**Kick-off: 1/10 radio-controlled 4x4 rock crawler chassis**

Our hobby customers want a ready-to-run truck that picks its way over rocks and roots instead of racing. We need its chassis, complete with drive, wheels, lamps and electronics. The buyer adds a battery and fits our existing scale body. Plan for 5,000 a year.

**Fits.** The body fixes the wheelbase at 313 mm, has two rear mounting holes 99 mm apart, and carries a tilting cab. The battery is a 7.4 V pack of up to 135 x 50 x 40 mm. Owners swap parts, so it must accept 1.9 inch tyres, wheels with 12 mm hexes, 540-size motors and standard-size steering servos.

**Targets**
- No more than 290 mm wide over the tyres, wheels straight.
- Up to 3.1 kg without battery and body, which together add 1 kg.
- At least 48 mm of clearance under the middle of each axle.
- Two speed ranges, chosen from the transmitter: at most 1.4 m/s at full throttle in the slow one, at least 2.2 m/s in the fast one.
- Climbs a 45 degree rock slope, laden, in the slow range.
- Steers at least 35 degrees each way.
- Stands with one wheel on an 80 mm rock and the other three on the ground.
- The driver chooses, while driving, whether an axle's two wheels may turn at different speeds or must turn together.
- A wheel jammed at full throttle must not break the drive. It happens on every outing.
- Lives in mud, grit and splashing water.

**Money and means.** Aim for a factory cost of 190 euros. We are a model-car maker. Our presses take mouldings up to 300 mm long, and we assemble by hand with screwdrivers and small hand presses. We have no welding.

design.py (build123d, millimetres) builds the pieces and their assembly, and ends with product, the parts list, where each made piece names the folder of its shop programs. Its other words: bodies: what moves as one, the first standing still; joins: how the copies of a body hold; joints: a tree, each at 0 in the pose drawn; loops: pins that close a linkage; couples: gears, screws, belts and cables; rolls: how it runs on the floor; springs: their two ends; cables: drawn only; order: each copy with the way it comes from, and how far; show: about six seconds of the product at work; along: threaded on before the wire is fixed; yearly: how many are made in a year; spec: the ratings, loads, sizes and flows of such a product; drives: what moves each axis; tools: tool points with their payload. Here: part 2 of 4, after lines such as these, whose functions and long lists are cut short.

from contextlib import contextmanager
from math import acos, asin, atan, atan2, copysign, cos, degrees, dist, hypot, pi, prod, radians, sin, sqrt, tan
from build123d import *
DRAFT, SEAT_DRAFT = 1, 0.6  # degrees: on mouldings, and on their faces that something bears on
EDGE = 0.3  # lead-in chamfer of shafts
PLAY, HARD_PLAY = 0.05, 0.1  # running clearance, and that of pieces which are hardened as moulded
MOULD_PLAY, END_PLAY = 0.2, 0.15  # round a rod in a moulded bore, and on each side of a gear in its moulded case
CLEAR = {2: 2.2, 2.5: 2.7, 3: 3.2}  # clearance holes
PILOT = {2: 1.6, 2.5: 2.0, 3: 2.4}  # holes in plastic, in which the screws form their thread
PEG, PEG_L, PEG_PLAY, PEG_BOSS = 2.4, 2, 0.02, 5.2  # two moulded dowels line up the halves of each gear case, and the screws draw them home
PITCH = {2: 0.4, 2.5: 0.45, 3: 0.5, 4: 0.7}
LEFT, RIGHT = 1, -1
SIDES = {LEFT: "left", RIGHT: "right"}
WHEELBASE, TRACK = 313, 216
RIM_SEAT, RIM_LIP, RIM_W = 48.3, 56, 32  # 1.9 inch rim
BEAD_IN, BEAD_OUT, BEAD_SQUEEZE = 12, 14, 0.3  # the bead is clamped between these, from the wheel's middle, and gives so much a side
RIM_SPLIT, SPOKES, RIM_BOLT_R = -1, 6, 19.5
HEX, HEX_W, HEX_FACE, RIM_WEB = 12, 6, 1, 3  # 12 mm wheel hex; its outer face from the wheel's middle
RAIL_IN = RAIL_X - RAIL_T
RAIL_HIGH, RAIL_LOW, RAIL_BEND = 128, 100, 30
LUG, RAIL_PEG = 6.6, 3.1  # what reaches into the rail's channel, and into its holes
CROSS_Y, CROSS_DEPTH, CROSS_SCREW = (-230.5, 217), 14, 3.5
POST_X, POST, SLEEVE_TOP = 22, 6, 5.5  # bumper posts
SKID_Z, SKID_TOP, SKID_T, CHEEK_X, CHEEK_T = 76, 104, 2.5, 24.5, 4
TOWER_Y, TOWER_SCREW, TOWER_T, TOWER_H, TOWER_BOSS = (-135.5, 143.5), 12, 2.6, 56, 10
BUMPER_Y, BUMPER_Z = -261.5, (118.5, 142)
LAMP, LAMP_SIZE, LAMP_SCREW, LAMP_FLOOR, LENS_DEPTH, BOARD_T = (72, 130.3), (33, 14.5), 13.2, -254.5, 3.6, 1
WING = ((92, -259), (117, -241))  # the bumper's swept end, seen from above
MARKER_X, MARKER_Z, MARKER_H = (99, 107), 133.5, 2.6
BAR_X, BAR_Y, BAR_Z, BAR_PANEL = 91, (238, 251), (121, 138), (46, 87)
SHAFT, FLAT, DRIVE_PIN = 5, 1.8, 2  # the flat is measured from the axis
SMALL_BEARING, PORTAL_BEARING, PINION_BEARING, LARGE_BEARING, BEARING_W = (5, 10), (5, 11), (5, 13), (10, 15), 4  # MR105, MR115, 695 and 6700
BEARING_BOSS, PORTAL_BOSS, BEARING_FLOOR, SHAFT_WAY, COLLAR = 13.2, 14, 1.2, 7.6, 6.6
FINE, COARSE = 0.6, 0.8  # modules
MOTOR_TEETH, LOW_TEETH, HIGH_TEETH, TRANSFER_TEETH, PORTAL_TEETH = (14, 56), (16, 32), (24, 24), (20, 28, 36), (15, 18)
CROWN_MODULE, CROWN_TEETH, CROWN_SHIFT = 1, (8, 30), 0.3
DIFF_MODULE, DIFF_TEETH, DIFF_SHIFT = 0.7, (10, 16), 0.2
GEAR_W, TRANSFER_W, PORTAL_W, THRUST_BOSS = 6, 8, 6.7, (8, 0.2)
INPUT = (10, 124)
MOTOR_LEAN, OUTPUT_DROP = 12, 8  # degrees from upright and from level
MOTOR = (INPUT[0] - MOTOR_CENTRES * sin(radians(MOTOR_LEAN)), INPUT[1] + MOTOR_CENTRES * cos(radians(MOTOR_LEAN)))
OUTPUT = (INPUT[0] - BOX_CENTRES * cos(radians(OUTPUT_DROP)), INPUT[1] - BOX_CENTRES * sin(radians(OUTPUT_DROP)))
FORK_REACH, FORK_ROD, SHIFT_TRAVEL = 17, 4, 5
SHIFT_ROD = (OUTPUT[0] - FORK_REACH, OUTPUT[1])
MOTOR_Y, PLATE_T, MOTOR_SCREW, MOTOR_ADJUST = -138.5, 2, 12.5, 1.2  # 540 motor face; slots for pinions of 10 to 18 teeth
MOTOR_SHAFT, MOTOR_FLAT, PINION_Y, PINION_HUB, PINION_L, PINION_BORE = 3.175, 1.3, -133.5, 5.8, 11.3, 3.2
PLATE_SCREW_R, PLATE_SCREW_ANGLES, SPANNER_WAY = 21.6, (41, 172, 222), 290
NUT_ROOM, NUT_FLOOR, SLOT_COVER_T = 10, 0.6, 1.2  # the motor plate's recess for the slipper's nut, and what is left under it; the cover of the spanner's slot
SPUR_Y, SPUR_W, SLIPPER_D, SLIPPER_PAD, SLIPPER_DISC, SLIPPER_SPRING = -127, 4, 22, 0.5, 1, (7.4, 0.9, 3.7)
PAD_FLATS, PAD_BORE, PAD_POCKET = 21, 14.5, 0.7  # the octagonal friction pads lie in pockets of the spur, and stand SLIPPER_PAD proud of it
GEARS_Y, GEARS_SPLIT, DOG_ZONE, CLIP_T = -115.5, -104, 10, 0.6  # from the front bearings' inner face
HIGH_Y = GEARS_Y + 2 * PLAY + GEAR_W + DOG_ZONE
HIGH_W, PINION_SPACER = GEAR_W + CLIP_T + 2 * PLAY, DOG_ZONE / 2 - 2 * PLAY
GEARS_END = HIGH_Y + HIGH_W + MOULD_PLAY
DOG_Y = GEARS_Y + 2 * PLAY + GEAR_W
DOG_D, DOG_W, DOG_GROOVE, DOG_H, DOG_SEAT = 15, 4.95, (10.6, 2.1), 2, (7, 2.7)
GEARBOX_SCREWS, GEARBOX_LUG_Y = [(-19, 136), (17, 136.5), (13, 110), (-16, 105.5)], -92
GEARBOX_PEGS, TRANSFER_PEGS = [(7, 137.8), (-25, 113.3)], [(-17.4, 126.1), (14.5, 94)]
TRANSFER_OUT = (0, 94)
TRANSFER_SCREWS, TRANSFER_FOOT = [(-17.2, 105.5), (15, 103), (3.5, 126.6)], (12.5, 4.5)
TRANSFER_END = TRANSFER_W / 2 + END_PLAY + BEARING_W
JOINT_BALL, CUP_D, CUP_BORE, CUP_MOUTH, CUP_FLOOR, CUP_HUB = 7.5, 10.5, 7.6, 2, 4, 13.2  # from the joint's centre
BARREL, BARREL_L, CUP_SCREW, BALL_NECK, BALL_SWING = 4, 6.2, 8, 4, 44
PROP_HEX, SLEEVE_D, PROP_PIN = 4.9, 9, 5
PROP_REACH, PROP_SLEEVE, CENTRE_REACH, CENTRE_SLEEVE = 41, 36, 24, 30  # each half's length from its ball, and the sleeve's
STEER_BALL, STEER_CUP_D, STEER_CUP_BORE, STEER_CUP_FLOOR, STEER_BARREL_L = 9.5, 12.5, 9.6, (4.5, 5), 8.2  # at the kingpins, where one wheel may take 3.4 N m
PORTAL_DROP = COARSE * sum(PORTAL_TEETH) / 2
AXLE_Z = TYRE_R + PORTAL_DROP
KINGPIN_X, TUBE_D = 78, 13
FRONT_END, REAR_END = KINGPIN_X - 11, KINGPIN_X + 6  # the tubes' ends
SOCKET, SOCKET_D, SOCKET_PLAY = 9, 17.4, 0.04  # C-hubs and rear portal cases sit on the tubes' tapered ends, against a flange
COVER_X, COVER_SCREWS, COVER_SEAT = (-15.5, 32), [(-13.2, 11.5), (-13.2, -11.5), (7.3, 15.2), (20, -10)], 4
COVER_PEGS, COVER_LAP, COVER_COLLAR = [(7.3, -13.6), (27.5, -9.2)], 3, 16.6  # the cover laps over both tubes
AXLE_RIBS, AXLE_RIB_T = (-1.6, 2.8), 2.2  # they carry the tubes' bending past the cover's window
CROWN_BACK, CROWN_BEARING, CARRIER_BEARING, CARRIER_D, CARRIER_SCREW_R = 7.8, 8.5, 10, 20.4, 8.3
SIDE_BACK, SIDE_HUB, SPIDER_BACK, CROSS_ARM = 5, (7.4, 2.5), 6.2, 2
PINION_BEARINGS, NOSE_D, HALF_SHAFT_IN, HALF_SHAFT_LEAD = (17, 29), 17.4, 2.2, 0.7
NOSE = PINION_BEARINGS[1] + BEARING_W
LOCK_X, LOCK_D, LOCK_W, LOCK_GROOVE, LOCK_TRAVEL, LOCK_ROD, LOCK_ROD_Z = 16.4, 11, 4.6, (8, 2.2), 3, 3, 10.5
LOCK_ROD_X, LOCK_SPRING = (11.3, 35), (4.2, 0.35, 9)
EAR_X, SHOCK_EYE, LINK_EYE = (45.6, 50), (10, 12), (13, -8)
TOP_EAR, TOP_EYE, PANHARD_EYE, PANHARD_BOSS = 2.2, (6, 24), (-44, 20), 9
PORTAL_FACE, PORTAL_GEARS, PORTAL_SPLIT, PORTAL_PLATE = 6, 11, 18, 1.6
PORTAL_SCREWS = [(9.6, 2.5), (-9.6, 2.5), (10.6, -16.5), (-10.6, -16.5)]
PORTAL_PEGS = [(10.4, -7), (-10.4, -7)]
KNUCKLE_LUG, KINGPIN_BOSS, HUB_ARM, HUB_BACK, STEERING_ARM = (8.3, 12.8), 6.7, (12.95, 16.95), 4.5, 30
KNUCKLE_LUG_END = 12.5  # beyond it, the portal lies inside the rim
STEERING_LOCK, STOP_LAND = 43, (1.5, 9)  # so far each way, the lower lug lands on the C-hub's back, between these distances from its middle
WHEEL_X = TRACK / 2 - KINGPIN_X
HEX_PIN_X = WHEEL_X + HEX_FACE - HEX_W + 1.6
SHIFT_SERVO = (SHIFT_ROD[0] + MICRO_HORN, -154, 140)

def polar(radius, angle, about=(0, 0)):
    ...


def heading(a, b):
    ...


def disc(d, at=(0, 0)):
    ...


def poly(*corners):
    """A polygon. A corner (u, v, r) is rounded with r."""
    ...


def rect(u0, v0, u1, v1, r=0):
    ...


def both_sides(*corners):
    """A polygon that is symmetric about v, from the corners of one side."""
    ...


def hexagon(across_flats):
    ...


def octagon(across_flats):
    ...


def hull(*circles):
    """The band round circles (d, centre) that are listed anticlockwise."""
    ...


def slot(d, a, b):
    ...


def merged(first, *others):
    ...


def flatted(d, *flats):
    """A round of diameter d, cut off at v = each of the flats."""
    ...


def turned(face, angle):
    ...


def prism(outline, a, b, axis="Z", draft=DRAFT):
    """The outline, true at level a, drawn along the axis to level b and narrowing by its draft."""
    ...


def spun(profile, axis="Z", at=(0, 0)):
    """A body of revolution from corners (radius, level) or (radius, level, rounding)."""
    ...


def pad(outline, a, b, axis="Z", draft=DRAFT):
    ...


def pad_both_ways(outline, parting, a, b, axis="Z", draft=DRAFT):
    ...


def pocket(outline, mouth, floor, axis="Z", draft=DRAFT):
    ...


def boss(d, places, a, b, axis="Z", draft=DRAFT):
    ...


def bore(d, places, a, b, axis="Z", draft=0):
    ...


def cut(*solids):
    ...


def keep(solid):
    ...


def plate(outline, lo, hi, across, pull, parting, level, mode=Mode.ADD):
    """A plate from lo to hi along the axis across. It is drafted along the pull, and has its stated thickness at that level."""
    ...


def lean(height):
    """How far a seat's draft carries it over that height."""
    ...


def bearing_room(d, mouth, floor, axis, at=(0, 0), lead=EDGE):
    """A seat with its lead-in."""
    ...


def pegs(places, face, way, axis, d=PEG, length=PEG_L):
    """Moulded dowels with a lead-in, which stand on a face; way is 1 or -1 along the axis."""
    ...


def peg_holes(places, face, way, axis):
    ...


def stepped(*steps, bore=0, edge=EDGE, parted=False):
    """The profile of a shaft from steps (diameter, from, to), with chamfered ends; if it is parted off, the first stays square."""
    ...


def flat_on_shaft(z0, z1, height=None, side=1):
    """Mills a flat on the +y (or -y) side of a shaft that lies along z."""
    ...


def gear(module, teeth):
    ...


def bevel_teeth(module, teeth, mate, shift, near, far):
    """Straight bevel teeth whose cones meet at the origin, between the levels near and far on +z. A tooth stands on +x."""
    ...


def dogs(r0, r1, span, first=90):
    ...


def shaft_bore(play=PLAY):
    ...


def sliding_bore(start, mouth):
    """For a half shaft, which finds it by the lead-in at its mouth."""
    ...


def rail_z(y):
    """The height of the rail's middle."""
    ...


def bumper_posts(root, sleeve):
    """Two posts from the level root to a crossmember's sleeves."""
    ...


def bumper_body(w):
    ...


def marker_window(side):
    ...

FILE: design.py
def make_front_bumper():
    (x, z), (wide, high) = LAMP, LAMP_SIZE
    with BuildPart() as bumper:
        add(bumper_body(0))
        cut(bumper_body(2))
        pad(rect(-17.6, BUMPER_Z[0] + 1, 6, 133), BUMPER_Y + 1, BUMPER_Y + 9, "Y")  # the winch window
        pocket(rect(-16, BUMPER_Z[0] + 2.8, 4.2, 131.2, 0.6), BUMPER_Y, BUMPER_Y + 10, "Y")
        bore(6, [(12, 133)], BUMPER_Y, BUMPER_Y + 3, "Y")
        for side in SIDES:
            screws = [(side * x + d, z) for d in (-LAMP_SCREW, LAMP_SCREW)]
            add(prism(rect(side * 49, BUMPER_Z[0] + 0.5, side * (x + wide / 2 + 2.2), BUMPER_Z[1] - 0.5), BUMPER_Y, LAMP_FLOOR + 1.6, "Y") & bumper_body(1))
            pocket(rect(side * 51, z - high / 2 - 1.4, side * (x + wide / 2 + 0.7), z + high / 2 + 1.4, 2), BUMPER_Y, LAMP_FLOOR, "Y")
            boss(4.4, screws, LAMP_FLOOR + 1, LAMP_FLOOR + 4.5, "Y")
            bore(PILOT[2], screws, LAMP_FLOOR, LAMP_FLOOR + 5, "Y")
            pocket(slot(4, (side * x - 2, z), (side * x + 2, z)), LAMP_FLOOR, LAMP_FLOOR + 2, "Y", 0)  # way for the lamp's wires
            pocket(marker_window(side), BUMPER_Y, -240, "Y", 0)
        bumper_posts(BUMPER_Y + 1, CROSS_Y[0])
    return bumper.part


def make_lamp_lens():
    """z from the lamp board's face, forward."""
    (wide, high), screws = LAMP_SIZE, [(s * LAMP_SCREW, 0) for s in SIDES]
    with BuildPart() as lens:
        pad(rect(-wide / 2, -high / 2, wide / 2, high / 2, 4), 0, LENS_DEPTH)
        pocket(rect(3 - LAMP_SCREW, 1.3 - high / 2, LAMP_SCREW - 3, high / 2 - 1.3, 1.5), 0, LENS_DEPTH - 1.3)
        bore(CLEAR[2], screws, 0, LENS_DEPTH)
        bore(4.2, screws, LENS_DEPTH, LENS_DEPTH - 1)
    return lens.part


def make_lamp_board():
    wide, high = LAMP_SIZE
    with BuildPart() as board:
        pad(rect(-wide / 2, -high / 2, wide / 2, high / 2, 4), 0, BOARD_T, draft=0)
        bore(CLEAR[2], [(s * LAMP_SCREW, 0) for s in SIDES], 0, BOARD_T)
    return board.part


def make_marker_lens():
    """Lies flush in the bumper's swept end; z from its own middle."""
    (x0, y0), (x1, y1) = WING
    gap = MOULD_PLAY / 2  # the glue fills it
    face = [(x, y0 + (y1 - y0) * (x - x0) / (x1 - x0)) for x in (MARKER_X[0] + gap, MARKER_X[1] - gap)]
    with BuildPart() as lens:
        pad_both_ways(poly(*face, *[(x, y + 2.6) for x, y in face[::-1]]), 0, gap - MARKER_H / 2, MARKER_H / 2 - gap, draft=0)
    return lens.part


def rear_bar_body(w):
    front, rear = BAR_Y
    return prism(both_sides((0, rear - w), (BAR_X - w, rear - w, 2.2 - w), (BAR_X - w, front + w, 2.2 - w), (42 + w, front + w), (40 + w, front + 2 + w), (0, front + 2 + w)),
                 BAR_Z[0] - w, BAR_Z[1] - w)


def bar_panel(side, margin=0.0):
    return rect(side * (BAR_PANEL[0] - margin), BAR_Z[0] + 2.5 - margin, side * (BAR_PANEL[1] + margin), BAR_Z[1] - 2.5 + margin, 1)


def make_rear_bar():
    with BuildPart() as bar:
        add(rear_bar_body(0))
        cut(rear_bar_body(1.8))
        add([prism(rect(x - 0.6, BAR_Y[0] + 3, x + 0.6, BAR_Y[1] - 1), BAR_Z[1] - 1, BAR_Z[0] + 4, draft=SEAT_DRAFT) for x in (-POST_X, POST_X)])
        for side in SIDES:
            pocket(bar_panel(side), BAR_Y[0] - 1, BAR_Y[0] + 0.65, "Y", 0)
        bumper_posts(BAR_Y[0] + 3, CROSS_Y[1])
    return bar.part


# ---------------------------------------------------------------- gearbox and transfer case
# These, the axles and the portals are greased; their halves meet face to face on two dowels

PLATE_Y = MOTOR_Y + PLATE_T
PLATE_SCREWS = [polar(PLATE_SCREW_R, a, INPUT) for a in PLATE_SCREW_ANGLES]
MOTOR_SCREWS = [polar(s * MOTOR_SCREW, MOTOR_LEAN, MOTOR) for s in SIDES]
MOTOR_SLOTS = [(d, polar(MOTOR_ADJUST, MOTOR_LEAN - 90, at), polar(MOTOR_ADJUST, MOTOR_LEAN + 90, at)) for d, at in ((13.1, MOTOR), *[(CLEAR[3], at) for at in MOTOR_SCREWS])]
PLATE_HOLES = [(CLEAR[3], at) for at in PLATE_SCREWS]
PLATE_CORNERS = [(40, INPUT), (8.4, PLATE_SCREWS[0]), (36, MOTOR), (8.4, PLATE_SCREWS[1]), (8.4, PLATE_SCREWS[2])]


def make_motor_plate():
    """Lies as it is punched: its x and y are the truck's x and z."""
    with BuildPart() as sheet:
        pad(hull(*PLATE_CORNERS), 0, PLATE_T, draft=0)
        cut(*[prism(slot(*s), 0, PLATE_T, draft=0) for s in MOTOR_SLOTS], *[prism(disc(*h), 0, PLATE_T, draft=0) for h in PLATE_HOLES])
        bore(NUT_ROOM, [INPUT], 0, PLATE_T - NUT_FLOOR)  # milled; blind, so that no grit comes in by the slipper's nut
    return sheet.part


def make_slot_cover():
    """Closes the spanner's slot. It lies on the motor plate, under one of its screws, and its lip reaches back outside the shroud."""
    front, tip, screw = MOTOR_Y - SLOT_COVER_T, PLATE_Y + 5.6, PLATE_SCREWS[2]
    ring = spun([(15, front), (21.5, front), (21.4, tip), (20.3, tip), (20.2, MOTOR_Y), (15, MOTOR_Y)], "Y", INPUT)
    with BuildPart() as cover:
        add(ring & prism(turned(rect(10, -10.2, 25, 10.2), SPANNER_WAY).moved(Pos(*INPUT)), front - 0.5, tip + 0.5, "Y"))
        pad(slot(7.6, screw, polar(16.5, SPANNER_WAY, INPUT)), MOTOR_Y, front, "Y", 0)
        bore(CLEAR[3], [screw], MOTOR_Y, front, "Y")
    return cover.part


def gear_room(wall=0.0):
    return hull((22.2 + 2 * wall, INPUT), (28.6 + 2 * wall, OUTPUT), (5.4 + 2 * wall, SHIFT_ROD), (28.6 + 2 * wall, OUTPUT))


def gearbox_outline():
    return merged(gear_room(1.6), *[disc(5.6, at) for at in GEARBOX_SCREWS], *[disc(PEG_BOSS, at) for at in GEARBOX_PEGS])


def bearing_seats(places, face, way, axis, through=(), sizes=SMALL_BEARING):
    """Seats for bearings whose inner face lies at that level; way is the direction of their floors."""
    cut(*[bearing_room(sizes[1], face, face + way * BEARING_W, axis, at, 0.7) for at in places])
    for at in places:  # the floor clears the inner ring
        bore(SHAFT_WAY, [at], face, face + way * (BEARING_W + (4 if at in through else 0.3)), axis)


def make_gearbox_front():
    """Holds the front bearings, and shrouds the spur and slipper."""
    wall, back = GEARS_Y - 0.4, GEARS_Y - 2
    shroud = merged(disc(40.2, INPUT), disc(19.2, MOTOR), *[disc(6, at) for at in PLATE_SCREWS])
    lug_y = TOWER_Y[0] + TOWER_SCREW
    with BuildPart() as case:
        pad(gearbox_outline(), back, GEARS_SPLIT, "Y", SEAT_DRAFT)
        pad_both_ways(shroud, back, PLATE_Y, wall, "Y", SEAT_DRAFT)
        for side, root in ((LEFT, 27), (RIGHT, -27)):
            pad(rect(root, RAIL_HIGH - LUG / 2, side * RAIL_IN, RAIL_HIGH + LUG / 2), wall - 0.8, lug_y - 3.6, "Y", SEAT_DRAFT)
        pad(rect(-28, RAIL_HIGH - 1.4, -8, RAIL_HIGH + 1.4), back + 0.5, lug_y - 2, "Y", SEAT_DRAFT)
        pocket(gear_room(), GEARS_SPLIT, wall, "Y", SEAT_DRAFT)
        pocket(merged(disc(36.9, INPUT), disc(16, MOTOR)), PLATE_Y, back, "Y", SEAT_DRAFT)
        pocket(turned(rect(10, -9, 25, 9), SPANNER_WAY).moved(Pos(*INPUT)), PLATE_Y, PLATE_Y + 4.6, "Y")  # a 7 mm spanner sets the slipper through here
        boss(BEARING_BOSS, [INPUT, OUTPUT], back + 0.5, GEARS_Y - BEARING_W - BEARING_FLOOR, "Y")
        boss(6.8, [SHIFT_ROD], back + 0.5, back - 2.6, "Y", 0)
        bearing_seats([INPUT, OUTPUT], GEARS_Y, -1, "Y", [INPUT])
        bore(FORK_ROD + MOULD_PLAY, [SHIFT_ROD], wall, back - 3, "Y")
        bore(PILOT[2.5], GEARBOX_SCREWS, GEARS_SPLIT, GEARS_SPLIT - 8, "Y", SEAT_DRAFT)
        peg_holes(GEARBOX_PEGS, GEARS_SPLIT, -1, "Y")
        bore(PILOT[3], PLATE_SCREWS, PLATE_Y, PLATE_Y + 8, "Y")
        for side in SIDES:
            bore(PILOT[3], [(lug_y, RAIL_HIGH)], side * RAIL_IN, side * (RAIL_IN - 6.8), "X")
    return case.part


GEARBOX_SCREW_SEAT = GEARS_SPLIT + 5


def make_gearbox_rear():
    wall = GEARS_END + 0.4
    with BuildPart() as case:
        pad(gear_room(1.6), GEARS_SPLIT, wall + 1.6, "Y", SEAT_DRAFT)
        boss(5.6, GEARBOX_SCREWS, GEARS_SPLIT, GEARBOX_SCREW_SEAT, "Y", SEAT_DRAFT)
        boss(PEG_BOSS - 0.4, GEARBOX_PEGS, GEARS_SPLIT, GEARS_SPLIT + 2.5, "Y")
        pegs(GEARBOX_PEGS, GEARS_SPLIT, -1, "Y")
        boss(LUG, [(GEARBOX_LUG_Y, rail_z(GEARBOX_LUG_Y))], 14, RAIL_IN, "X", SEAT_DRAFT)
        boss(BEARING_BOSS, [INPUT, OUTPUT], wall + 1, GEARS_END + BEARING_W + BEARING_FLOOR, "Y")
        boss(6.8, [SHIFT_ROD], wall + 1, wall + 4.2, "Y", 0)
        pocket(gear_room(), GEARS_SPLIT, wall, "Y", SEAT_DRAFT)
        bearing_seats([INPUT, OUTPUT], GEARS_END, 1, "Y", [OUTPUT])
        bore(FORK_ROD + MOULD_PLAY, [SHIFT_ROD], wall, wall + 5, "Y")
        bore(CLEAR[2.5], GEARBOX_SCREWS, GEARS_SPLIT, GEARBOX_SCREW_SEAT, "Y")
        bore(4.9, GEARBOX_SCREWS, wall + 2, GEARBOX_SCREW_SEAT, "Y", SEAT_DRAFT)
        bore(PILOT[3], [(GEARBOX_LUG_Y, rail_z(GEARBOX_LUG_Y))], RAIL_IN, RAIL_IN - 12, "X", SEAT_DRAFT)
    return case.part


def third_corner(a, b, from_a, from_b):
    """The point at these distances from a and b, on the left of the way from a to b."""
    span = dist(a, b)
    return polar(from_a, heading(a, b) + degrees(acos((from_a**2 + span**2 - from_b**2) / (2 * from_a * span))), a)


IDLER = third_corner(OUTPUT, TRANSFER_OUT, FINE * sum(TRANSFER_TEETH[:2]) / 2, FINE * sum(TRANSFER_TEETH[1:]) / 2)
TRANSFER_AXES = [OUTPUT, IDLER, TRANSFER_OUT]
TRANSFER_SCREW_SEAT = 4


def make_transfer_case(way):
    """way: -1 for the front half, 1 for the rear one."""
    room = lambda wall: hull(*[(FINE * (z + 2) + 1.1 + 2 * wall, at) for z, at in zip(TRANSFER_TEETH, TRANSFER_AXES)][::-1])
    face, (foot_x, foot_y), sole = way * (TRANSFER_W / 2 + END_PLAY), TRANSFER_FOOT, SKID_Z + SKID_T
    with BuildPart() as case:
        pad(room(1.6), 0, face + way * 2, "Y", SEAT_DRAFT)
        boss(5.6, TRANSFER_SCREWS, 0, way * (TRANSFER_SCREW_SEAT if way > 0 else 7), "Y", SEAT_DRAFT)
        boss(PEG_BOSS, TRANSFER_PEGS, 0, way * (2.5 if way > 0 else 4), "Y")
        for side in SIDES:
            pad(rect(side * foot_x - 3.2, sole - lean(foot_y), side * foot_x + 3.2, 90), 0, way * (foot_y + 3.2), "Y", SEAT_DRAFT)
        boss(BEARING_BOSS, TRANSFER_AXES, face + way, way * (TRANSFER_END + BEARING_FLOOR), "Y")
        pocket(room(0), 0, face + way * 0.4, "Y", SEAT_DRAFT)
        bearing_seats(TRANSFER_AXES, face, way, "Y", [TRANSFER_OUT] if way > 0 else [OUTPUT, TRANSFER_OUT])
        bore(CLEAR[2.5] if way > 0 else PILOT[2.5], TRANSFER_SCREWS, 0, way * 7, "Y")
        if way > 0:
            bore(4.9, TRANSFER_SCREWS, 7, TRANSFER_SCREW_SEAT, "Y")
            pegs(TRANSFER_PEGS, 0, -1, "Y")
        else:
            peg_holes(TRANSFER_PEGS, 0, -1, "Y")
        bore(PILOT[3], [(s * foot_x, way * foot_y) for s in SIDES], sole - 1, sole + 8.2)
    return case.part


def keyed_gear(module, teeth, width, hub=0):
    """A sintered gear for a shaft with a flat; its hub stands on top."""
    with BuildPart() as wheel:
        pad(gear(module, teeth), 0, width, draft=0)
        if hub:
            boss(8.4, [(0, 0)], width, width + hub, draft=0)
        pocket(shaft_bore(), 0, width + hub, draft=0)
    return wheel.part


def free_gear(teeth, width):
    """Runs on the output shaft until the dog ring enters its windows."""
    with BuildPart() as wheel:
        pad(gear(COARSE, teeth), 0, width, draft=0)
        bore(SHAFT + HARD_PLAY, [(0, 0)], 0, width)
        cut(*[prism(window, 0, width, draft=0) for window in dogs(4.2, 7, 52)])
    return wheel.part


def make_low_pinion():
    return keyed_gear(COARSE, LOW_TEETH[0], GEAR_W, PINION_SPACER)


def make_high_pinion():
    return keyed_gear(COARSE, HIGH_TEETH[0], GEAR_W, PINION_SPACER)


def make_low_gear():
    return free_gear(LOW_TEETH[1], GEAR_W)


def make_high_gear():
    return free_gear(HIGH_TEETH[1], HIGH_W)


def make_transfer_gear(k):
    return keyed_gear(FINE, TRANSFER_TEETH[k], TRANSFER_W)


def make_dog_ring():
    (seat, flat), (groove, groove_w) = DOG_SEAT, DOG_GROOVE
    with BuildPart() as ring:
        boss(DOG_D, [(0, 0)], 0, DOG_W, draft=0)
        add([prism(dog, -DOG_H, DOG_W + DOG_H, draft=0) for dog in dogs(4.9, 6.8, 32)])
        pocket(flatted(seat + HARD_PLAY, flat + HARD_PLAY / 2, -flat - HARD_PLAY / 2), 0, DOG_W, draft=0)
        cut(tube(groove, DOG_D + 1, (DOG_W - groove_w) / 2, (DOG_W + groove_w) / 2))
    return ring.part


def tube(inner, outer, z0, z1):
    return spun([(inner / 2, z0), (outer / 2, z0), (outer / 2, z1), (inner / 2, z1)])


FORK_Y = DOG_Y + DOG_W / 2


def shift_throat():
    return prism(hull((DOG_GROOVE[0] + 0.2, (FORK_REACH, 0)), (DOG_GROOVE[0] + 1.2, (FORK_REACH + 22, 0))), -2, 2, "Y", 0)


def make_shift_fork():
    """Fork and rod in one; the origin is on the rod, in the middle of the blade, and the notch takes the servo's pin."""
    half, notch = DOG_GROOVE[1] / 2 - HARD_PLAY, SHIFT_SERVO[1] - SHIFT_TRAVEL / 2 - FORK_Y
    with BuildPart() as fork:
        add(spun(stepped((FORK_ROD, notch - 4, GEARS_END + 3.5 - FORK_Y)), "Y"))
        pad(poly((0, -1.9), (FORK_REACH - 5, -7.4, 2), (FORK_REACH + 1.5, -7.2), (FORK_REACH + 1.5, 7.2), (FORK_REACH - 5, 7.4, 2), (0, 1.9)), -half, half, "Y", 0)
        cut(shift_throat())
        pocket(rect(notch - 1.1, 0, notch + 1.1, 3), -3, 3, "X", 0)
    return fork.part


def pinion_blank():
    with BuildPart() as blank:
        boss(10, [(0, 0)], 0, PINION_HUB, draft=0)
        pad(gear(FINE, MOTOR_TEETH[0]), PINION_HUB, PINION_L, draft=0)
        bore(PINION_BORE - 0.2, [(0, 0)], 0, PINION_L)
    return blank.part


def make_motor_pinion():
    with BuildPart() as pinion:
        add(pinion_blank())
        bore(PINION_BORE, [(0, 0)], 0, PINION_L)
        bore(3, [(0, PINION_HUB / 2)], 0, 6, "Y")  # M3 set screw
    return pinion.part


def make_spur():
    """Runs on a ball bearing while the slipper gives, and takes both pads round with it."""
    with BuildPart() as spur:
        pad(gear(FINE, MOTOR_TEETH[1]), 0, SPUR_W, draft=0)
        bore(SMALL_BEARING[1] - 0.04, [(0, 0)], 0, SPUR_W)
        for face, way in ((0, 1), (SPUR_W, -1)):
            pocket(octagon(PAD_FLATS + MOULD_PLAY), face, face + way * PAD_POCKET, draft=0)
        cut(bearing_room(SMALL_BEARING[1] - 0.04, PAD_POCKET, PAD_POCKET + 1, "Z"))
    return spur.part


def make_slipper_disc():
    with BuildPart() as washer:
        boss(SLIPPER_D, [(0, 0)], 0, SLIPPER_DISC, draft=0)
        pocket(flatted(SHAFT + 0.1, FLAT + PLAY), 0, SLIPPER_DISC, draft=0)
    return washer.part


def make_slipper_pad():
    """Slips on the steel disc: two faces at a radius of 9.1, 34.5 N and a friction of 0.4 give 0.25 N m."""
    with BuildPart() as lining:
        pad(octagon(PAD_FLATS), 0, PAD_POCKET + SLIPPER_PAD, draft=0)
        bore(PAD_BORE, [(0, 0)], 0, PAD_POCKET + SLIPPER_PAD)
    return lining.part


def coil(outer, wire, length):
    with BuildPart() as spring:
        add(tube(outer - 2 * wire, outer, 0, length))
    return spring.part


def make_slipper_spring():
    return coil(*SLIPPER_SPRING)


# Shafts: steps (diameter, from, to) along z, and flats (from, to) on +y. The gearbox's have z = the truck's y.
SLIPPER_Y = SPUR_Y - SLIPPER_PAD - SLIPPER_DISC
SHOULDER_Y, CLIP_Y = SPUR_Y + SPUR_W + SLIPPER_PAD + SLIPPER_DISC, HIGH_Y + GEAR_W + PLAY
OUTPUT_END, TRANSFER_TIP = GEARS_END + BEARING_W + 9, TRANSFER_END + 9
HALF_SHAFT_END, STUB_END = KINGPIN_X + PORTAL_SPLIT + BEARING_W - 0.1, WHEEL_X + HEX_FACE + RIM_WEB + 6
SHAFTS = {
    "Input shaft": ([(4, MOTOR_Y + 1.1, SLIPPER_Y - 2), (SHAFT, SLIPPER_Y - 2, SHOULDER_Y), (COLLAR, SHOULDER_Y, GEARS_Y - BEARING_W), (SHAFT, GEARS_Y - BEARING_W, GEARS_END + BEARING_W - 0.1)],
                    [(MOTOR_Y, SHOULDER_Y), (GEARS_Y, GEARS_END + BEARING_W)]),
    "Output shaft": ([(SHAFT, GEARS_Y - BEARING_W + 0.1, DOG_Y), (DOG_SEAT[0], DOG_Y, HIGH_Y - PLAY), (SHAFT, HIGH_Y - PLAY, OUTPUT_END)], [(OUTPUT_END - 7, OUTPUT_END)]),
    "Transfer input shaft": ([(SHAFT, -TRANSFER_TIP, TRANSFER_END - 0.1)], [(-TRANSFER_TIP, TRANSFER_W / 2)]),  # the flat's shoulder, behind the gear, keeps it in the case
    "Idler shaft": ([(SHAFT, 0.1 - TRANSFER_END, TRANSFER_END - 0.1)], [(-TRANSFER_W / 2, TRANSFER_END)]),
    "Transfer output shaft": ([(SHAFT, -TRANSFER_TIP, TRANSFER_TIP)], [(-TRANSFER_TIP, 7 - TRANSFER_TIP), (-TRANSFER_W / 2, TRANSFER_TIP)]),
    "Rear half shaft": ([(SHAFT, HALF_SHAFT_IN, HALF_SHAFT_END)], [(HALF_SHAFT_IN, LOCK_X + 9), (KINGPIN_X + PORTAL_GEARS, HALF_SHAFT_END)]),
    "Stub axle": ([(SHAFT, PORTAL_GEARS - BEARING_W + 0.1, WHEEL_X + HEX_FACE - 0.5), (4, WHEEL_X + HEX_FACE - 0.5, STUB_END)], []),
}
CLIP_GROOVE, STUB_PINS = 3.2, (PORTAL_SPLIT - DRIVE_PIN / 2 - END_PLAY, HEX_PIN_X)


def make_shaft(name):
    steps, flats = SHAFTS[name]
    with BuildPart() as shaft:
        add(spun(stepped(*steps, edge=HALF_SHAFT_LEAD if name == "Rear half shaft" else EDGE)))
        for z0, z1 in flats:
            flat_on_shaft(z0, z1)
        if name == "Input shaft":
            cut(tube(CLIP_GROOVE, 6, CLIP_Y - PLAY / 2, CLIP_Y + CLIP_T + PLAY / 2))
        if name == "Output shaft":
            for side in SIDES:
                flat_on_shaft(DOG_Y, HIGH_Y, DOG_SEAT[1], side)
        if name == "Stub axle":
            bore(DRIVE_PIN + HARD_PLAY, [(0, z) for z in STUB_PINS], -3, 3, "X")
    return shaft.part


# ---------------------------------------------------------------- universal joints: the origin is the joint's centre, the pin lies along x

CUP_STEPS = {"Propeller cup": [(CUP_D, -CUP_MOUTH, CUP_HUB - 1.4), (COLLAR, CUP_HUB - 1.4, CUP_HUB)],
             "Steering cup": [(STEER_CUP_D, -CUP_MOUTH, PORTAL_FACE - 0.4), (COLLAR, PORTAL_FACE - 0.4, PORTAL_GEARS - BEARING_W), (SHAFT, PORTAL_GEARS - BEARING_W, HALF_SHAFT_END - KINGPIN_X)]}
CUP_LIP = 0.8


def cup_mouth(d):
    return [(d / 2 + CUP_LIP, -CUP_MOUTH), (d / 2, CUP_LIP - CUP_MOUTH)]


CUP_ROOMS = {"Propeller cup": [*cup_mouth(CUP_BORE), (CUP_BORE / 2, CUP_FLOOR)],
             "Steering cup": [*cup_mouth(STEER_CUP_BORE), (STEER_CUP_BORE / 2, STEER_CUP_FLOOR[1] / 2), (STEER_CUP_FLOOR[0] / 2, STEER_CUP_FLOOR[1])]}
BARRELS = {"Joint barrel": BARREL_L, "Steering barrel": STEER_BARREL_L}


def make_cup(name):
    with BuildPart() as cup:
        add(spun(stepped(*CUP_STEPS[name])))
        cut(spun([(0, -CUP_MOUTH), *CUP_ROOMS[name], (0, CUP_ROOMS[name][-1][1])]))
        bore(DRIVE_PIN - 0.02, [(0, 0)], -7, 7, "X")
        if name == "Steering cup":
            flat_on_shaft(PORTAL_GEARS, HALF_SHAFT_END)
        else:
            bore(SHAFT + 0.02, [(0, 0)], 0, CUP_HUB)
            bore(3, [(0, CUP_SCREW)], 0, 6, "Y")  # M3 set screw
    return cup.part


def make_joint_barrel(name):
    with BuildPart() as barrel:
        add(spun(stepped((BARREL - PLAY, -BARRELS[name] / 2, BARRELS[name] / 2), edge=0.2, parted=True)))
        bore(DRIVE_PIN + PLAY, [(0, 0)], -3, 3, "X")
    return barrel.part


def ball_slot():
    return prism(both_sides((0, 1.5), (5, 6.4), (5, -20)), -1.05, 1.05, "Y", 0)


def ball_head(d, neck):
    """The slotted ball and its neck, which points to +z."""
    add(Solid.make_sphere(d / 2).rotate(Axis.Z, 90))
    add(spun([(0, 0), (neck / 2, 0), (neck / 2, 6.5), (SHAFT / 2, 8), (0, 8)]))
    cut(ball_slot())
    bore(BARREL + HARD_PLAY, [(0, 0)], -5, 5, "Y")


PROP_ENDS = ((TRANSFER_END + PLAY + CUP_HUB, TRANSFER_OUT[1]), (WHEELBASE / 2 - NOSE - PLAY - CUP_HUB, AXLE_Z))  # (y, z) of the rear shaft's joints
CENTRE_ENDS = (-PROP_ENDS[0][0], GEARS_END + BEARING_W + PLAY + CUP_HUB)  # y of the joints between transfer case and gearbox
# Each telescopic shaft: its halves' length, its sleeve's name and length, and where that begins
TELESCOPES = {"Propeller shaft": (PROP_REACH, "Propeller sleeve", PROP_SLEEVE, round((dist(*PROP_ENDS) - PROP_SLEEVE) / 2)),
              "Centre shaft": (CENTRE_REACH, "Coupling", CENTRE_SLEEVE, round((CENTRE_ENDS[0] - CENTRE_ENDS[1] - CENTRE_SLEEVE) / 2))}


def make_ball_shaft(name):
    """One half of a telescopic shaft."""
    reach, _, _, sleeve_z = TELESCOPES[name]
    with BuildPart() as shaft:
        ball_head(JOINT_BALL, BALL_NECK)
        pad(turned(hexagon(PROP_HEX), 90), 8, reach, draft=0)
        bore(DRIVE_PIN + PLAY, [(0, sleeve_z + PROP_PIN)], -4, 4, "X")
    return shaft.part


def make_sleeve(length):
    """Pinned to one half of a telescopic shaft; the other slides in it."""
    with BuildPart() as sleeve:
        add(spun(stepped((SLEEVE_D, 0, length))))
        pocket(turned(hexagon(PROP_HEX + 0.1), 90), 0, length, draft=0)
        bore(DRIVE_PIN - 0.02, [(0, PROP_PIN)], -5, 5, "X")
    return sleeve.part


FRONT_SHANK = (SHAFT, 8, KINGPIN_X - HALF_SHAFT_IN)


def make_front_half_shaft(stock=0):
    """stock: what the shank has before it is ground."""
    d, start, tip = FRONT_SHANK
    with BuildPart() as shaft:
        ball_head(STEER_BALL, SHAFT)
        add(spun(stepped((d + 2 * stock, start, tip), edge=HALF_SHAFT_LEAD + stock, parted=True)))
        flat_on_shaft(KINGPIN_X - LOCK_X - 9, KINGPIN_X)
    return shaft.part


# ---------------------------------------------------------------- differential: the origin is its centre, z its axis

CARRIER_SCREWS = [polar(CARRIER_SCREW_R, 45 + 90 * k) for k in range(4)]
LOCK_DOGS = (SHAFT / 2 + 0.2, LARGE_BEARING[0] / 2 - 0.1, 2)  # from, to, height


def gear_pocket():
    """One half of the room for side gears, spiders and their cross."""
    reach, half = SPIDER_BACK + HARD_PLAY, 4.15
    pocket(merged(disc(12.2), rect(-reach, -half, reach, half), rect(-half, -reach, half, reach)), 0, half, draft=0)
    bore(12.2, [(0, 0)], 0, SIDE_BACK + HARD_PLAY)
    bore(SIDE_HUB[0] + 0.15, [(0, 0)], 0, SIDE_BACK + SIDE_HUB[1] + 0.2)
    bore(SHAFT + 0.15, [(0, 0)], 0, 20)
    for axis in "XY":
        bore(CROSS_ARM + HARD_PLAY, [(0, 0)], -8.8, 8.8, axis)


CROWN_JOURNAL = (LARGE_BEARING[0], CROWN_BEARING, CROWN_BEARING + BEARING_W - 0.1)
CARRIER_JOURNAL = (LARGE_BEARING[0], CARRIER_BEARING, LOCK_X - LOCK_DOGS[2] - 0.2)


def crown_blank(stock=0):
    """The ring gear with its half of the carrier; a gap between teeth faces +x. stock: what the journal has before it is ground."""
    with BuildPart() as crown:
        add(bevel_teeth(CROWN_MODULE, *CROWN_TEETH[::-1], -CROWN_SHIFT, 2, CROWN_BACK).rotate(Axis.Z, 180 / CROWN_TEETH[1]))
        keep(spun([(0, 0), (15.1, 0), (15.3, CROWN_BACK), (0, CROWN_BACK)]))
        boss(CARRIER_D, [(0, 0)], 0, CROWN_BACK, draft=0)
        add(spun([(0, CROWN_BACK), (5.8, CROWN_BACK), *stepped((11.6, CROWN_BACK, CROWN_BEARING), (CROWN_JOURNAL[0] + 2 * stock, *CROWN_JOURNAL[1:]), edge=EDGE + stock)[3:]]))
        gear_pocket()
        bore(2 - PITCH[2], CARRIER_SCREWS, 0, CROWN_BACK)
    return crown.part


def make_crown_wheel():
    with BuildPart() as crown:
        add(crown_blank())
        bore(2, CARRIER_SCREWS, 0, CROWN_BACK)  # M2
    return crown.part


def make_carrier(stock=0):
    """The other half, with dogs for the lock."""
    (r0, r1, high), (journal, start, end) = LOCK_DOGS, CARRIER_JOURNAL
    with BuildPart() as carrier:
        add(spun([(0, 0), (CARRIER_D / 2, 0), (CARRIER_D / 2 - 0.1, CROWN_BACK), (5.8, CROWN_BACK), *stepped((11.6, CROWN_BACK, CARRIER_BEARING), (journal + 2 * stock, start, end), edge=0.1 + stock)[3:]]))
        add([prism(dog, end, end + high, draft=0) for dog in dogs(r0, r1, 56, 30)])
        gear_pocket()
        bore(CLEAR[2], CARRIER_SCREWS, 0, CROWN_BACK)
    return carrier.part


def make_side_gear():
    """A gap between teeth faces each spider."""
    with BuildPart() as side:
        add(bevel_teeth(DIFF_MODULE, *DIFF_TEETH[::-1], -DIFF_SHIFT, 1.9, SIDE_BACK).rotate(Axis.Z, 180 / DIFF_TEETH[1]))
        keep(spun([(0, 2.8), (3.3, 2.8), (4.3, 2), (5.85, 2), (5.9, SIDE_BACK), (0, SIDE_BACK)]))
        boss(SIDE_HUB[0], [(0, 0)], SIDE_BACK, SIDE_BACK + SIDE_HUB[1], draft=0)
        sliding_bore(0, SIDE_BACK + SIDE_HUB[1])
    return side.part


def make_spider():
    with BuildPart() as spider:
        add(bevel_teeth(DIFF_MODULE, *DIFF_TEETH, DIFF_SHIFT, 3.9, SPIDER_BACK))
        keep(spun([(0, 3), (3.95, 3), (4, SPIDER_BACK), (0, SPIDER_BACK)]))
        bore(CROSS_ARM + HARD_PLAY, [(0, 0)], 0, SPIDER_BACK)
    return spider.part


def make_spider_cross():
    with BuildPart() as cross:
        pad_both_ways(rect(-3.8, -3.8, 3.8, 3.8, 2), 0, -1.6, 1.6, draft=0)
        for axis in "XY":
            add(spun(stepped((CROSS_ARM, -8.7, 8.7), edge=0.2), axis))
    return cross.part


PINION_TOE, PINION_HEEL, PINION_TIP = 10.8, 15.4, NOSE + 9


def make_bevel_pinion(stock=0):
    """stock: what the shank has before it is ground."""
    with BuildPart() as pinion:
        add(bevel_teeth(CROWN_MODULE, *CROWN_TEETH, CROWN_SHIFT, PINION_TOE, PINION_HEEL))
        add(spun([(0, PINION_HEEL), (2.9, PINION_HEEL), *stepped((5.8, PINION_HEEL, PINION_BEARINGS[0]), (SHAFT + 2 * stock, PINION_BEARINGS[0], PINION_TIP), edge=EDGE + stock)[3:]]))
        flat_on_shaft(PINION_TIP - 7, PINION_TIP)
    return pinion.part


def make_lock_collar():
    r0, r1, high = LOCK_DOGS
    with BuildPart() as collar:
        boss(LOCK_D, [(0, 0)], 0, LOCK_W, draft=0)
        add([prism(dog, 0, -high, draft=0) for dog in dogs(r0, r1, 56)])
        sliding_bore(0, LOCK_W)
        cut(tube(LOCK_GROOVE[0], LOCK_D + 1, (LOCK_W - LOCK_GROOVE[1]) / 2, (LOCK_W + LOCK_GROOVE[1]) / 2))
    return collar.part


def make_lock_spring():
    return coil(*LOCK_SPRING)


LOCK_ROOM = (LOCK_X + 0.1, LOCK_X + LOCK_W + LOCK_TRAVEL + 0.1)
FORK_HUB_END = LOCK_ROOM[1] - LOCK_TRAVEL


def lock_throat():
    return prism(hull((LOCK_GROOVE[0] + 0.2, (0, 0)), (LOCK_GROOVE[0] + 1, (0, -20))), LOCK_X, LOCK_X + LOCK_W, "X", 0)

def make_lock_fork():
    """In the axle's coordinates, with the lock engaged. The rope passes the hole in the rod's end, and ends in a swaged nipple."""
    mid, half, rod = LOCK_X + LOCK_W / 2, LOCK_GROOVE[1] / 2 - HARD_PLAY, (0, LOCK_ROD_Z)
    with BuildPart() as fork:
        add(spun(stepped((LOCK_ROD, *LOCK_ROD_X)), "X", rod))
        boss(6, [rod], mid - half, FORK_HUB_END, "X", 0)
        pad(both_sides((5.5, -1), (5.6, 2.5, 2), (2.8, LOCK_ROD_Z)), mid - half, mid + half, "X", 0)
        cut(lock_throat())
        bore(1, [(LOCK_ROD_X[1] - 1.5, 0)], LOCK_ROD_Z - 2, LOCK_ROD_Z + 2)
    return fork.part


# ---------------------------------------------------------------- axle housings and portals

def pumpkin():
    """The outside of the differential's case, about the axle."""
    (x0, x1), r = COVER_X, TUBE_D / 2
    add(spun([(0, x0), (r + 0.5, x0), (9.6, x0 + 1.2), (9.8, -10.8), (18.3, -10.2, 2), (18.3, 0.5, 3), (12.8, 6, 2), (12.8, 11.8, 1), (9.6, 12.3), (9.6, 15.5), (r + 0.5, 17), (r + 0.5, x1), (0, x1)], "X"))
    plate(hull((16.2, (0, 0)), (10.4, (0, LOCK_ROD_Z))), 9.9, LOCK_ROOM[1] + 1.8, "X", "Y", 0, 5)
    boss(8.4, [(0, LOCK_ROD_Z)], LOCK_ROOM[1], x1, "X", 0)
    for side in SIDES:
        boss(COVER_COLLAR, [(0, 0)], COVER_X[side > 0] - side * 2, COVER_X[side > 0] + side * COVER_LAP, "X", 0)


def cover_window(gap):
    """Where the cover lies between the tubes, with rounded roots."""
    x0, x1 = COVER_X[0] - gap, COVER_X[1] + gap
    return prism(poly((x0, 0, 1.2), (x1, 0, 1.2), (x1 + 0.5, -30), (x0 - 0.5, -30)), -30, 30, draft=0)


def tube_root(side, d):
    """A tube, as far as the cover laps over it."""
    return prism(disc(d), COVER_X[side > 0] - side * 2, COVER_X[side > 0] + side * (COVER_LAP + 1), "X", 0)


def pumpkin_room():
    (x0, x1), r, rod = COVER_X, LARGE_BEARING[1] / 2, (0, LOCK_ROD_Z)
    outer, inner = -CROWN_BEARING - BEARING_W, CARRIER_BEARING + BEARING_W + END_PLAY  # the mesh pushes the carrier against the outer shoulder
    cut(spun([(0, x0 - 1), (2.9, x0 - 1), (2.9, outer - 0.6), (6.3, outer - 0.5), (6.3, outer), (r, outer), (r, -CROWN_BEARING - 0.2), (16.3, -8.3), (16.3, -0.3), (10.9, 5), (10.9, CARRIER_BEARING),
              (r, CARRIER_BEARING + 0.2), (r, inner), (6.2, inner), (6.2, LOCK_ROOM[0] + 1), (2.9, LOCK_ROOM[0] + 1), (2.9, x1 + 1), (0, x1 + 1)], "X"))
    plate(hull((12.6, (0, 0)), (7, rod)), *LOCK_ROOM, "X", "Y", 0, 3, Mode.SUBTRACT)
    bore(LOCK_ROD + MOULD_PLAY, [rod], LOCK_ROD_X[0] - PLAY, x1 + 1, "X")
    bore(LOCK_SPRING[0] + 0.6, [rod], LOCK_ROOM[1] - 1, FORK_HUB_END + LOCK_SPRING[2], "X")


def tube_core(side, end):
    """The room in an axle tube; at the differential's case, a cone leads the half shaft in."""
    root = abs(COVER_X[side > 0])
    profile = [(0, end), (4.6, end), (4.6 - lean(end - root), root + 5), (2.9, root + 2.5), (2.9, root - 1.5), (0, root - 1.5)]
    return spun([(r, side * x) for r, x in profile], "X")


def tube_seat(side, end):
    return bearing_room(SMALL_BEARING[1], side * end, side * (end - 3), "X")


def socket_outline(d=SOCKET_D, lug=5.8):
    return hull((d, (0, 0)), (lug, PORTAL_SCREWS[0]), (d, (0, 0)), (lug, PORTAL_SCREWS[1]))


def tube_socket(floor):
    """Takes the end of an axle tube, and with it the wheel's load; the two screws only hold it on and clock it."""
    mouth, r = floor - SOCKET, (TUBE_D + SOCKET_PLAY) / 2
    cut(spun([(0, mouth), (r + EDGE, mouth), (r - lean(EDGE), mouth + EDGE), (r - lean(SOCKET), floor), (0, floor)], "X"))


def make_axle_housing(front):
    grip = 6 if front else 7  # of the flanges' screws
    end, (x0, x1), lugs = FRONT_END if front else REAR_END, COVER_X, PORTAL_SCREWS[:2]
    face, (link_y, link_z), (shock_y, shock_z) = end - SOCKET, LINK_EYE, SHOCK_EYE
    ear = poly((-5, -3), (0, link_z - 4.4), (link_y + 4.6, link_z - 4.1, 4), (shock_y + 4.2, shock_z + 4.1, 4), (0, shock_z + 4.4), (-5, shock_z + 2.5, 2))
    rib = poly((-EAR_X[0] - 1, 2), (-EAR_X[0] - 1, 7.5), (x0, 16), (-7, 23), (7, 23), (x1 + 1, 15), (EAR_X[0] + 1, 7), (EAR_X[0] + 1, 2))
    with BuildPart() as housing:
        pumpkin()
        boss(5.6, COVER_SCREWS, 0, 7, "Y", SEAT_DRAFT)
        boss(PEG_BOSS, COVER_PEGS, 0, 4, "Y")
        boss(NOSE_D, [(0, 0)], 0, NOSE, "Y")
        pocket(rect(x0 - COVER_LAP - 1, -30, x1 + COVER_LAP + 1, 30), 0, -30, "Y", 0)
        for side in SIDES:
            add(prism(disc(TUBE_D), COVER_X[side > 0] - side * 1.5, side * face, "X", 0) - cover_window(PLAY))
            plate(socket_outline(14), *sorted((side * (face - grip), side * (face + 0.5))), "X", "Y", 0, 0)
            pocket(disc(30), side * face, side * (face + 2), "X", 0)
            add(spun([(0, side * face), (TUBE_D / 2, side * face), (TUBE_D / 2 - lean(SOCKET - 0.1), side * (end - 0.1)), (0, side * (end - 0.1))], "X"))
            plate(ear, *sorted(side * x for x in EAR_X), "X", "Y", 0, SHOCK_EYE[0] + 1.5)
        for z in AXLE_RIBS:
            plate(rib, z - AXLE_RIB_T / 2, z + AXLE_RIB_T / 2, "Z", "Y", 0, 10)
        if front:
            x, z = PANHARD_EYE
            pad(poly((x + 8, 3), (x + 4, z + 4, 3.5), (x - 4, z + 4, 3.5), (x - 4, 3)), 0, -4, "Y")
            boss(7, [PANHARD_EYE], -3, -PANHARD_BOSS, "Y")
            bore(PILOT[3], [PANHARD_EYE], -PANHARD_BOSS, 0, "Y", SEAT_DRAFT)
        else:
            plate(poly((0, 14), (0, TOP_EYE[1] + 4.4), (TOP_EYE[0] + 4.4, TOP_EYE[1] + 4.2, 4), (TOP_EYE[0] + 6, 11)), -TOP_EAR, TOP_EAR, "X", "Y", 0, TOP_EYE[0])
            bore(CLEAR[3], [TOP_EYE], -3, 3, "X")
        pumpkin_room()
        (inner, outer), seat = PINION_BEARINGS, PINION_BEARING[1]
        bore(seat + 1.2, [(0, 0)], 0, inner - 0.5, "Y", SEAT_DRAFT)
        cut(bearing_room(seat, inner - 0.5, inner + BEARING_W, "Y", lead=0.4), bearing_room(seat, NOSE, outer, "Y"))
        bore(seat - 1.8, [(0, 0)], inner, outer, "Y", SEAT_DRAFT)
        bore(PILOT[2.5], COVER_SCREWS, 0, 7, "Y")
        peg_holes(COVER_PEGS, 0, 1, "Y")
        bore(4.2, [(0, LOCK_ROD_Z)], EAR_X[0] - 1, EAR_X[1] + 1, "X")  # the lock cable's ferrule is clamped here
        for side in SIDES:
            cut(tube_core(side, end))
            if front:
                cut(tube_seat(side, end))
            bore(PILOT[2.5], lugs, side * face, side * (face - grip - 0.5), "X")
            bore(CLEAR[3], [LINK_EYE, SHOCK_EYE], side * (EAR_X[0] - 1), side * (EAR_X[1] + 1), "X")
    return housing.part


def make_axle_cover():
    with BuildPart() as cover:
        pumpkin()
        boss(5.6, COVER_SCREWS, 0, -COVER_SEAT, "Y", SEAT_DRAFT)
        boss(PEG_BOSS, COVER_PEGS, 0, -2.5, "Y")
        pocket(rect(-40, -30, 40, 30), 0, 30, "Y", 0)
        cut(*[tube_root(side, TUBE_D + PLAY) - cover_window(0) for side in SIDES])
        pegs(COVER_PEGS, 0, 1, "Y")
        pumpkin_room()
        bore(CLEAR[2.5], COVER_SCREWS, 0, -COVER_SEAT, "Y")
        bore(5.1, COVER_SCREWS, -20, -COVER_SEAT, "Y", SEAT_DRAFT)
    return cover.part


def make_c_hub():
    """From the kingpin."""
    back = FRONT_END - KINGPIN_X
    (y, z), (inner, outer) = PORTAL_SCREWS[0], HUB_ARM
    with BuildPart() as hub:
        pad(both_sides((5.2, -outer - 0.2, 1), (13, z - 4, 3), (13, z + 4, 3), (5.2, 9, 3), (5.2, outer + 0.2, 1)), back, back + HUB_BACK, "X", 0)
        pad(socket_outline(), back, back - SOCKET, "X", SEAT_DRAFT)
        tube_socket(back)
        for side in SIDES:
            plate(poly((back + 1, -5), (4.4, -4.4, 4), (4.4, 4.4, 4), (back + 1, 5)), *sorted((side * inner, side * outer)), "Z", "X", back, 0)
            bore(4.15, [(0, 0)], side * (inner - 1), side * (outer + 1))
        bore(CLEAR[2.5] + 0.2, PORTAL_SCREWS[:2], back - SOCKET, back, "X", SEAT_DRAFT)
        bore(CLEAR[2.5], PORTAL_SCREWS[:2], back, back + HUB_BACK, "X")  # the caster is set at the upper link's rod ends, not by indexing the hub
        cut(bearing_room(SMALL_BEARING[1], back, back + 1, "X"))
        bore(7.8, [(0, 0)], back, back + HUB_BACK, "X")
    return hub.part


PORTAL_AXES = [(0, 0), (0, -PORTAL_DROP)]


def portal_room(wall=0.0):
    return hull(*[(COARSE * (z + 2) + 1 + 2 * wall, at) for z, at in zip(PORTAL_TEETH, PORTAL_AXES)])


def portal_case(parting):
    """The outside, drafted both ways from that level."""
    walls = [portal_room(1.6), *[disc(5.4, at) for at in PORTAL_SCREWS], *[disc(PEG_BOSS, at) for at in PORTAL_PEGS]]
    add([prism(outline, parting, end, "X", SEAT_DRAFT) for outline in walls for end in (PORTAL_GEARS - 2, PORTAL_SPLIT) if end != parting])
    pad(slot(PORTAL_BOSS, *PORTAL_AXES), PORTAL_GEARS - 1, PORTAL_FACE, "X")


def portal_hollow(upper_holes, depth):
    pocket(portal_room(), PORTAL_SPLIT, PORTAL_GEARS - 0.4, "X", SEAT_DRAFT)
    bearing_seats(PORTAL_AXES, PORTAL_GEARS, -1, "X", PORTAL_AXES[:1], PORTAL_BEARING)
    peg_holes(PORTAL_PEGS, PORTAL_SPLIT, -1, "X")
    bore(upper_holes, PORTAL_SCREWS[:2], PORTAL_SPLIT, PORTAL_SPLIT - depth, "X", SEAT_DRAFT)
    bore(PILOT[2.5], PORTAL_SCREWS[2:], PORTAL_SPLIT, PORTAL_SPLIT - 8, "X")


def make_knuckle(side):
    """The steered portal case; the right one is turned half round the kingpin, so its arm points to +y."""
    (inner, outer), tip, end = KNUCKLE_LUG, (0, -STEERING_ARM), KNUCKLE_LUG_END
    heel, toe = (Vector(FRONT_END - KINGPIN_X + HUB_BACK, y).rotate(Axis.Z, -STEERING_LOCK) for y in STOP_LAND)
    stop = both_sides((heel.Y, heel.X, 2), (toe.Y, toe.X), (toe.Y + lean(end - toe.X), end))
    with BuildPart() as knuckle:
        portal_case(end)
        lug = poly((-4, -4, 3.6), (-4, 4, 3.6), (end, 4.8), (end, -6.5), (4, tip[1] - 3.6, 3), (-4.2, tip[1] - 3.6, 3.4), (-3.4, tip[1] + 3, 4), (3, -11, 3), (3, -4.2, 1))
        plate(lug, inner, outer, "Z", "X", end, 0)
        pad(rect(-4.4, 5, 4.4, inner + 1), end, PORTAL_FACE + 0.5, "X", SEAT_DRAFT)  # the lug's foot, cored from the wheel's side
        pocket(rect(-2.4, inner + 0.8, 2.4, outer - 1.6, 0.6), end, PORTAL_FACE + 0.8, "X")
        plate(turned(stop, -90), -outer, -inner, "Z", "X", end, 0)  # the lower lug ends the swing before the drive joint binds
        for way in SIDES:
            plate(poly((-2.7, -2.7, 2.5), (-2.7, 2.7, 2.5), (PORTAL_GEARS - 1.5, 2.9), (PORTAL_GEARS - 1.5, -2.9)), *sorted((way * KINGPIN_BOSS, way * (inner + 1))), "Z", "X", end, 0)
            bore(PILOT[3], [(0, 0)], way * (KINGPIN_BOSS - 0.5), way * (outer + 1))
        portal_hollow(PILOT[2.5], 8)
        bore(CLEAR[3], [tip], inner - 1, outer + 1)
    return knuckle.part if side == LEFT else mirror(knuckle.part, Plane.XZ)


def make_rear_portal_case():
    mouth = PORTAL_FACE - SOCKET
    with BuildPart() as case:
        portal_case(PORTAL_SPLIT)
        pad(merged(disc(SOCKET_D), *[disc(5.1, at) for at in PORTAL_SCREWS[:2]]), PORTAL_GEARS - 2, mouth, "X", SEAT_DRAFT)
        tube_socket(PORTAL_FACE)
        boss(8.6, PORTAL_AXES[1:], PORTAL_FACE + 0.5, PORTAL_FACE - 0.5, "X", 0)
        portal_hollow(CLEAR[2.5] + 0.4, PORTAL_SPLIT - mouth)
    return case.part


def make_portal_cover():
    top, lower = PORTAL_SPLIT + PORTAL_PLATE, PORTAL_AXES[1]
    with BuildPart() as cover:
        pad(merged(portal_room(1.6), *[disc(5.4, at) for at in PORTAL_SCREWS], *[disc(PEG_BOSS, at) for at in PORTAL_PEGS]), PORTAL_SPLIT, top, "X", 0)
        pegs(PORTAL_PEGS, PORTAL_SPLIT, -1, "X")
        pad(slot(PORTAL_BOSS, *PORTAL_AXES), top, PORTAL_SPLIT + BEARING_W + BEARING_FLOOR, "X")
        for angle in (20, 160, 240, 300):  # ribs
            pad(slot(1.2, polar(6, angle, lower), polar(9, angle, lower)), top, top + 2.4, "X", 0)
        pocket(portal_room(), PORTAL_SPLIT, PORTAL_SPLIT + 0.3, "X", 0)
        bearing_seats(PORTAL_AXES, PORTAL_SPLIT, 1, "X", [lower], PORTAL_BEARING)
        bore(CLEAR[2.5], PORTAL_SCREWS, PORTAL_SPLIT, top, "X")
    return cover.part


def make_portal_pinion():
    return keyed_gear(COARSE, PORTAL_TEETH[0], PORTAL_W)


def make_portal_wheel():
    """The portal's lower gear; the drive pin lies in the slot on top."""
    with BuildPart() as wheel:
        pad(gear(COARSE, PORTAL_TEETH[1]), THRUST_BOSS[1], PORTAL_W, draft=0)
        boss(THRUST_BOSS[0], [(0, 0)], 0, THRUST_BOSS[1], draft=0)  # the wheel's side load bears on the bearing's inner ring only
        bore(SHAFT + PLAY, [(0, 0)], 0, PORTAL_W)
        pocket(rect(-4.15, -1.05, 4.15, 1.05), PORTAL_W, PORTAL_W - DRIVE_PIN - PLAY, draft=0)
    return wheel.part


def make_wheel_hex():
    with BuildPart() as hub:
        pad(hexagon(HEX), 0, HEX_W, draft=SEAT_DRAFT)
        bore(SHAFT + 0.15, [(0, 0)], 0, HEX_W, draft=SEAT_DRAFT)
        pocket(rect(-5.25, -1.1, 5.25, 1.1), 0, 1.6 + DRIVE_PIN / 2)
    return hub.part


# ---------------------------------------------------------------- wheels: z points outward from the tyre's middle

RIM_BOLTS = [polar(RIM_BOLT_R, 360 / SPOKES * k) for k in range(SPOKES)]
BARREL_R, SPOKE_FACE, SPOKE_BACK, RIM_FLANGE = 22.3, 9, 5.6, 2


def make_rim():
    seat, lip, hex_end = RIM_SEAT / 2, RIM_LIP / 2, HEX_FACE - HEX_W + 1
    with BuildPart() as rim:
        add(spun([(0, hex_end), (8.6, hex_end), (8.9, SPOKE_BACK), (BARREL_R - 0.2, SPOKE_BACK), (BARREL_R, RIM_SPLIT), (seat - 0.2, RIM_SPLIT), (seat, BEAD_OUT), (lip, BEAD_OUT),
                  (lip, RIM_W / 2 - 0.4), (lip - 0.5, RIM_W / 2), (26, RIM_W / 2), (25.8, RIM_W / 2 - 0.5), (25, RIM_W / 2 - 0.5), (24.8, RIM_W / 2), (BARREL_R + 0.4, RIM_W / 2), (BARREL_R - 0.2, SPOKE_FACE), (0, SPOKE_FACE)]))
        window = poly((8.2, 0, 1.5), (21.2, -8.2, 1.2), (21.6, 0), (21.2, 8.2, 1.2))
        cut(*[prism(turned(window, 360 / SPOKES * (k + 0.5)), SPOKE_FACE + 0.01, SPOKE_BACK - 0.5) & prism(disc(2 * BARREL_R - 0.8), 0, 12, draft=0) for k in range(SPOKES)])
        pillar = merged(disc(5, RIM_BOLTS[0]), rect(RIM_BOLT_R, -2.5, BARREL_R + 0.8, 2.5))
        add([prism(turned(pillar, 360 / SPOKES * k), SPOKE_FACE - 2, RIM_SPLIT, draft=SEAT_DRAFT) for k in range(SPOKES)])
        boss(4.4, RIM_BOLTS, SPOKE_FACE, SPOKE_FACE + 1, draft=0)
        add([prism(hexagon(2.4).moved(Pos(*polar(7.6, 360 / SPOKES * k))), SPOKE_FACE, SPOKE_FACE + 1.3, draft=0) for k in range(SPOKES)])  # moulded wheel nuts
        pocket(hexagon(HEX + MOULD_PLAY), hex_end, HEX_FACE, draft=SEAT_DRAFT)
        bore(10.6, [(0, 0)], SPOKE_FACE, HEX_FACE + RIM_WEB)
        bore(4 + MOULD_PLAY, [(0, 0)], HEX_FACE, SPOKE_FACE)
        bore(PILOT[2], RIM_BOLTS, RIM_SPLIT, RIM_SPLIT + 7)
        bore(2, RIM_BOLTS, SPOKE_FACE + 1, SPOKE_FACE - 2)
    return rim.part


def make_rim_back():
    seat, lip = RIM_SEAT / 2, RIM_LIP / 2
    with BuildPart() as back:
        add(spun([(16.6, RIM_SPLIT), (seat - 0.15, RIM_SPLIT), (seat, -BEAD_OUT), (lip, -BEAD_OUT), (lip, -RIM_W / 2), (BARREL_R + 0.7, -RIM_W / 2), (BARREL_R + 0.5, RIM_SPLIT - RIM_FLANGE), (16.6, RIM_SPLIT - RIM_FLANGE)]))
        bore(CLEAR[2], RIM_BOLTS, RIM_SPLIT, RIM_SPLIT - RIM_FLANGE)
    return back.part


def make_bead_ring():
    """Lies inside the tyre and clamps both beads against the rim's lips."""
    r = RIM_SEAT / 2 + MOULD_PLAY / 2
    with BuildPart() as ring:
        add(spun([(r + 0.15, -BEAD_IN), (r + 1.8, -BEAD_IN), (r + 1.95, 0), (r + 1.8, BEAD_IN), (r + 0.15, BEAD_IN), (r, 0)]))
    return ring.part


def about_middle(*half):
    return [*half, *[(c[0], -c[1], *c[2:]) for c in half[::-1]]]
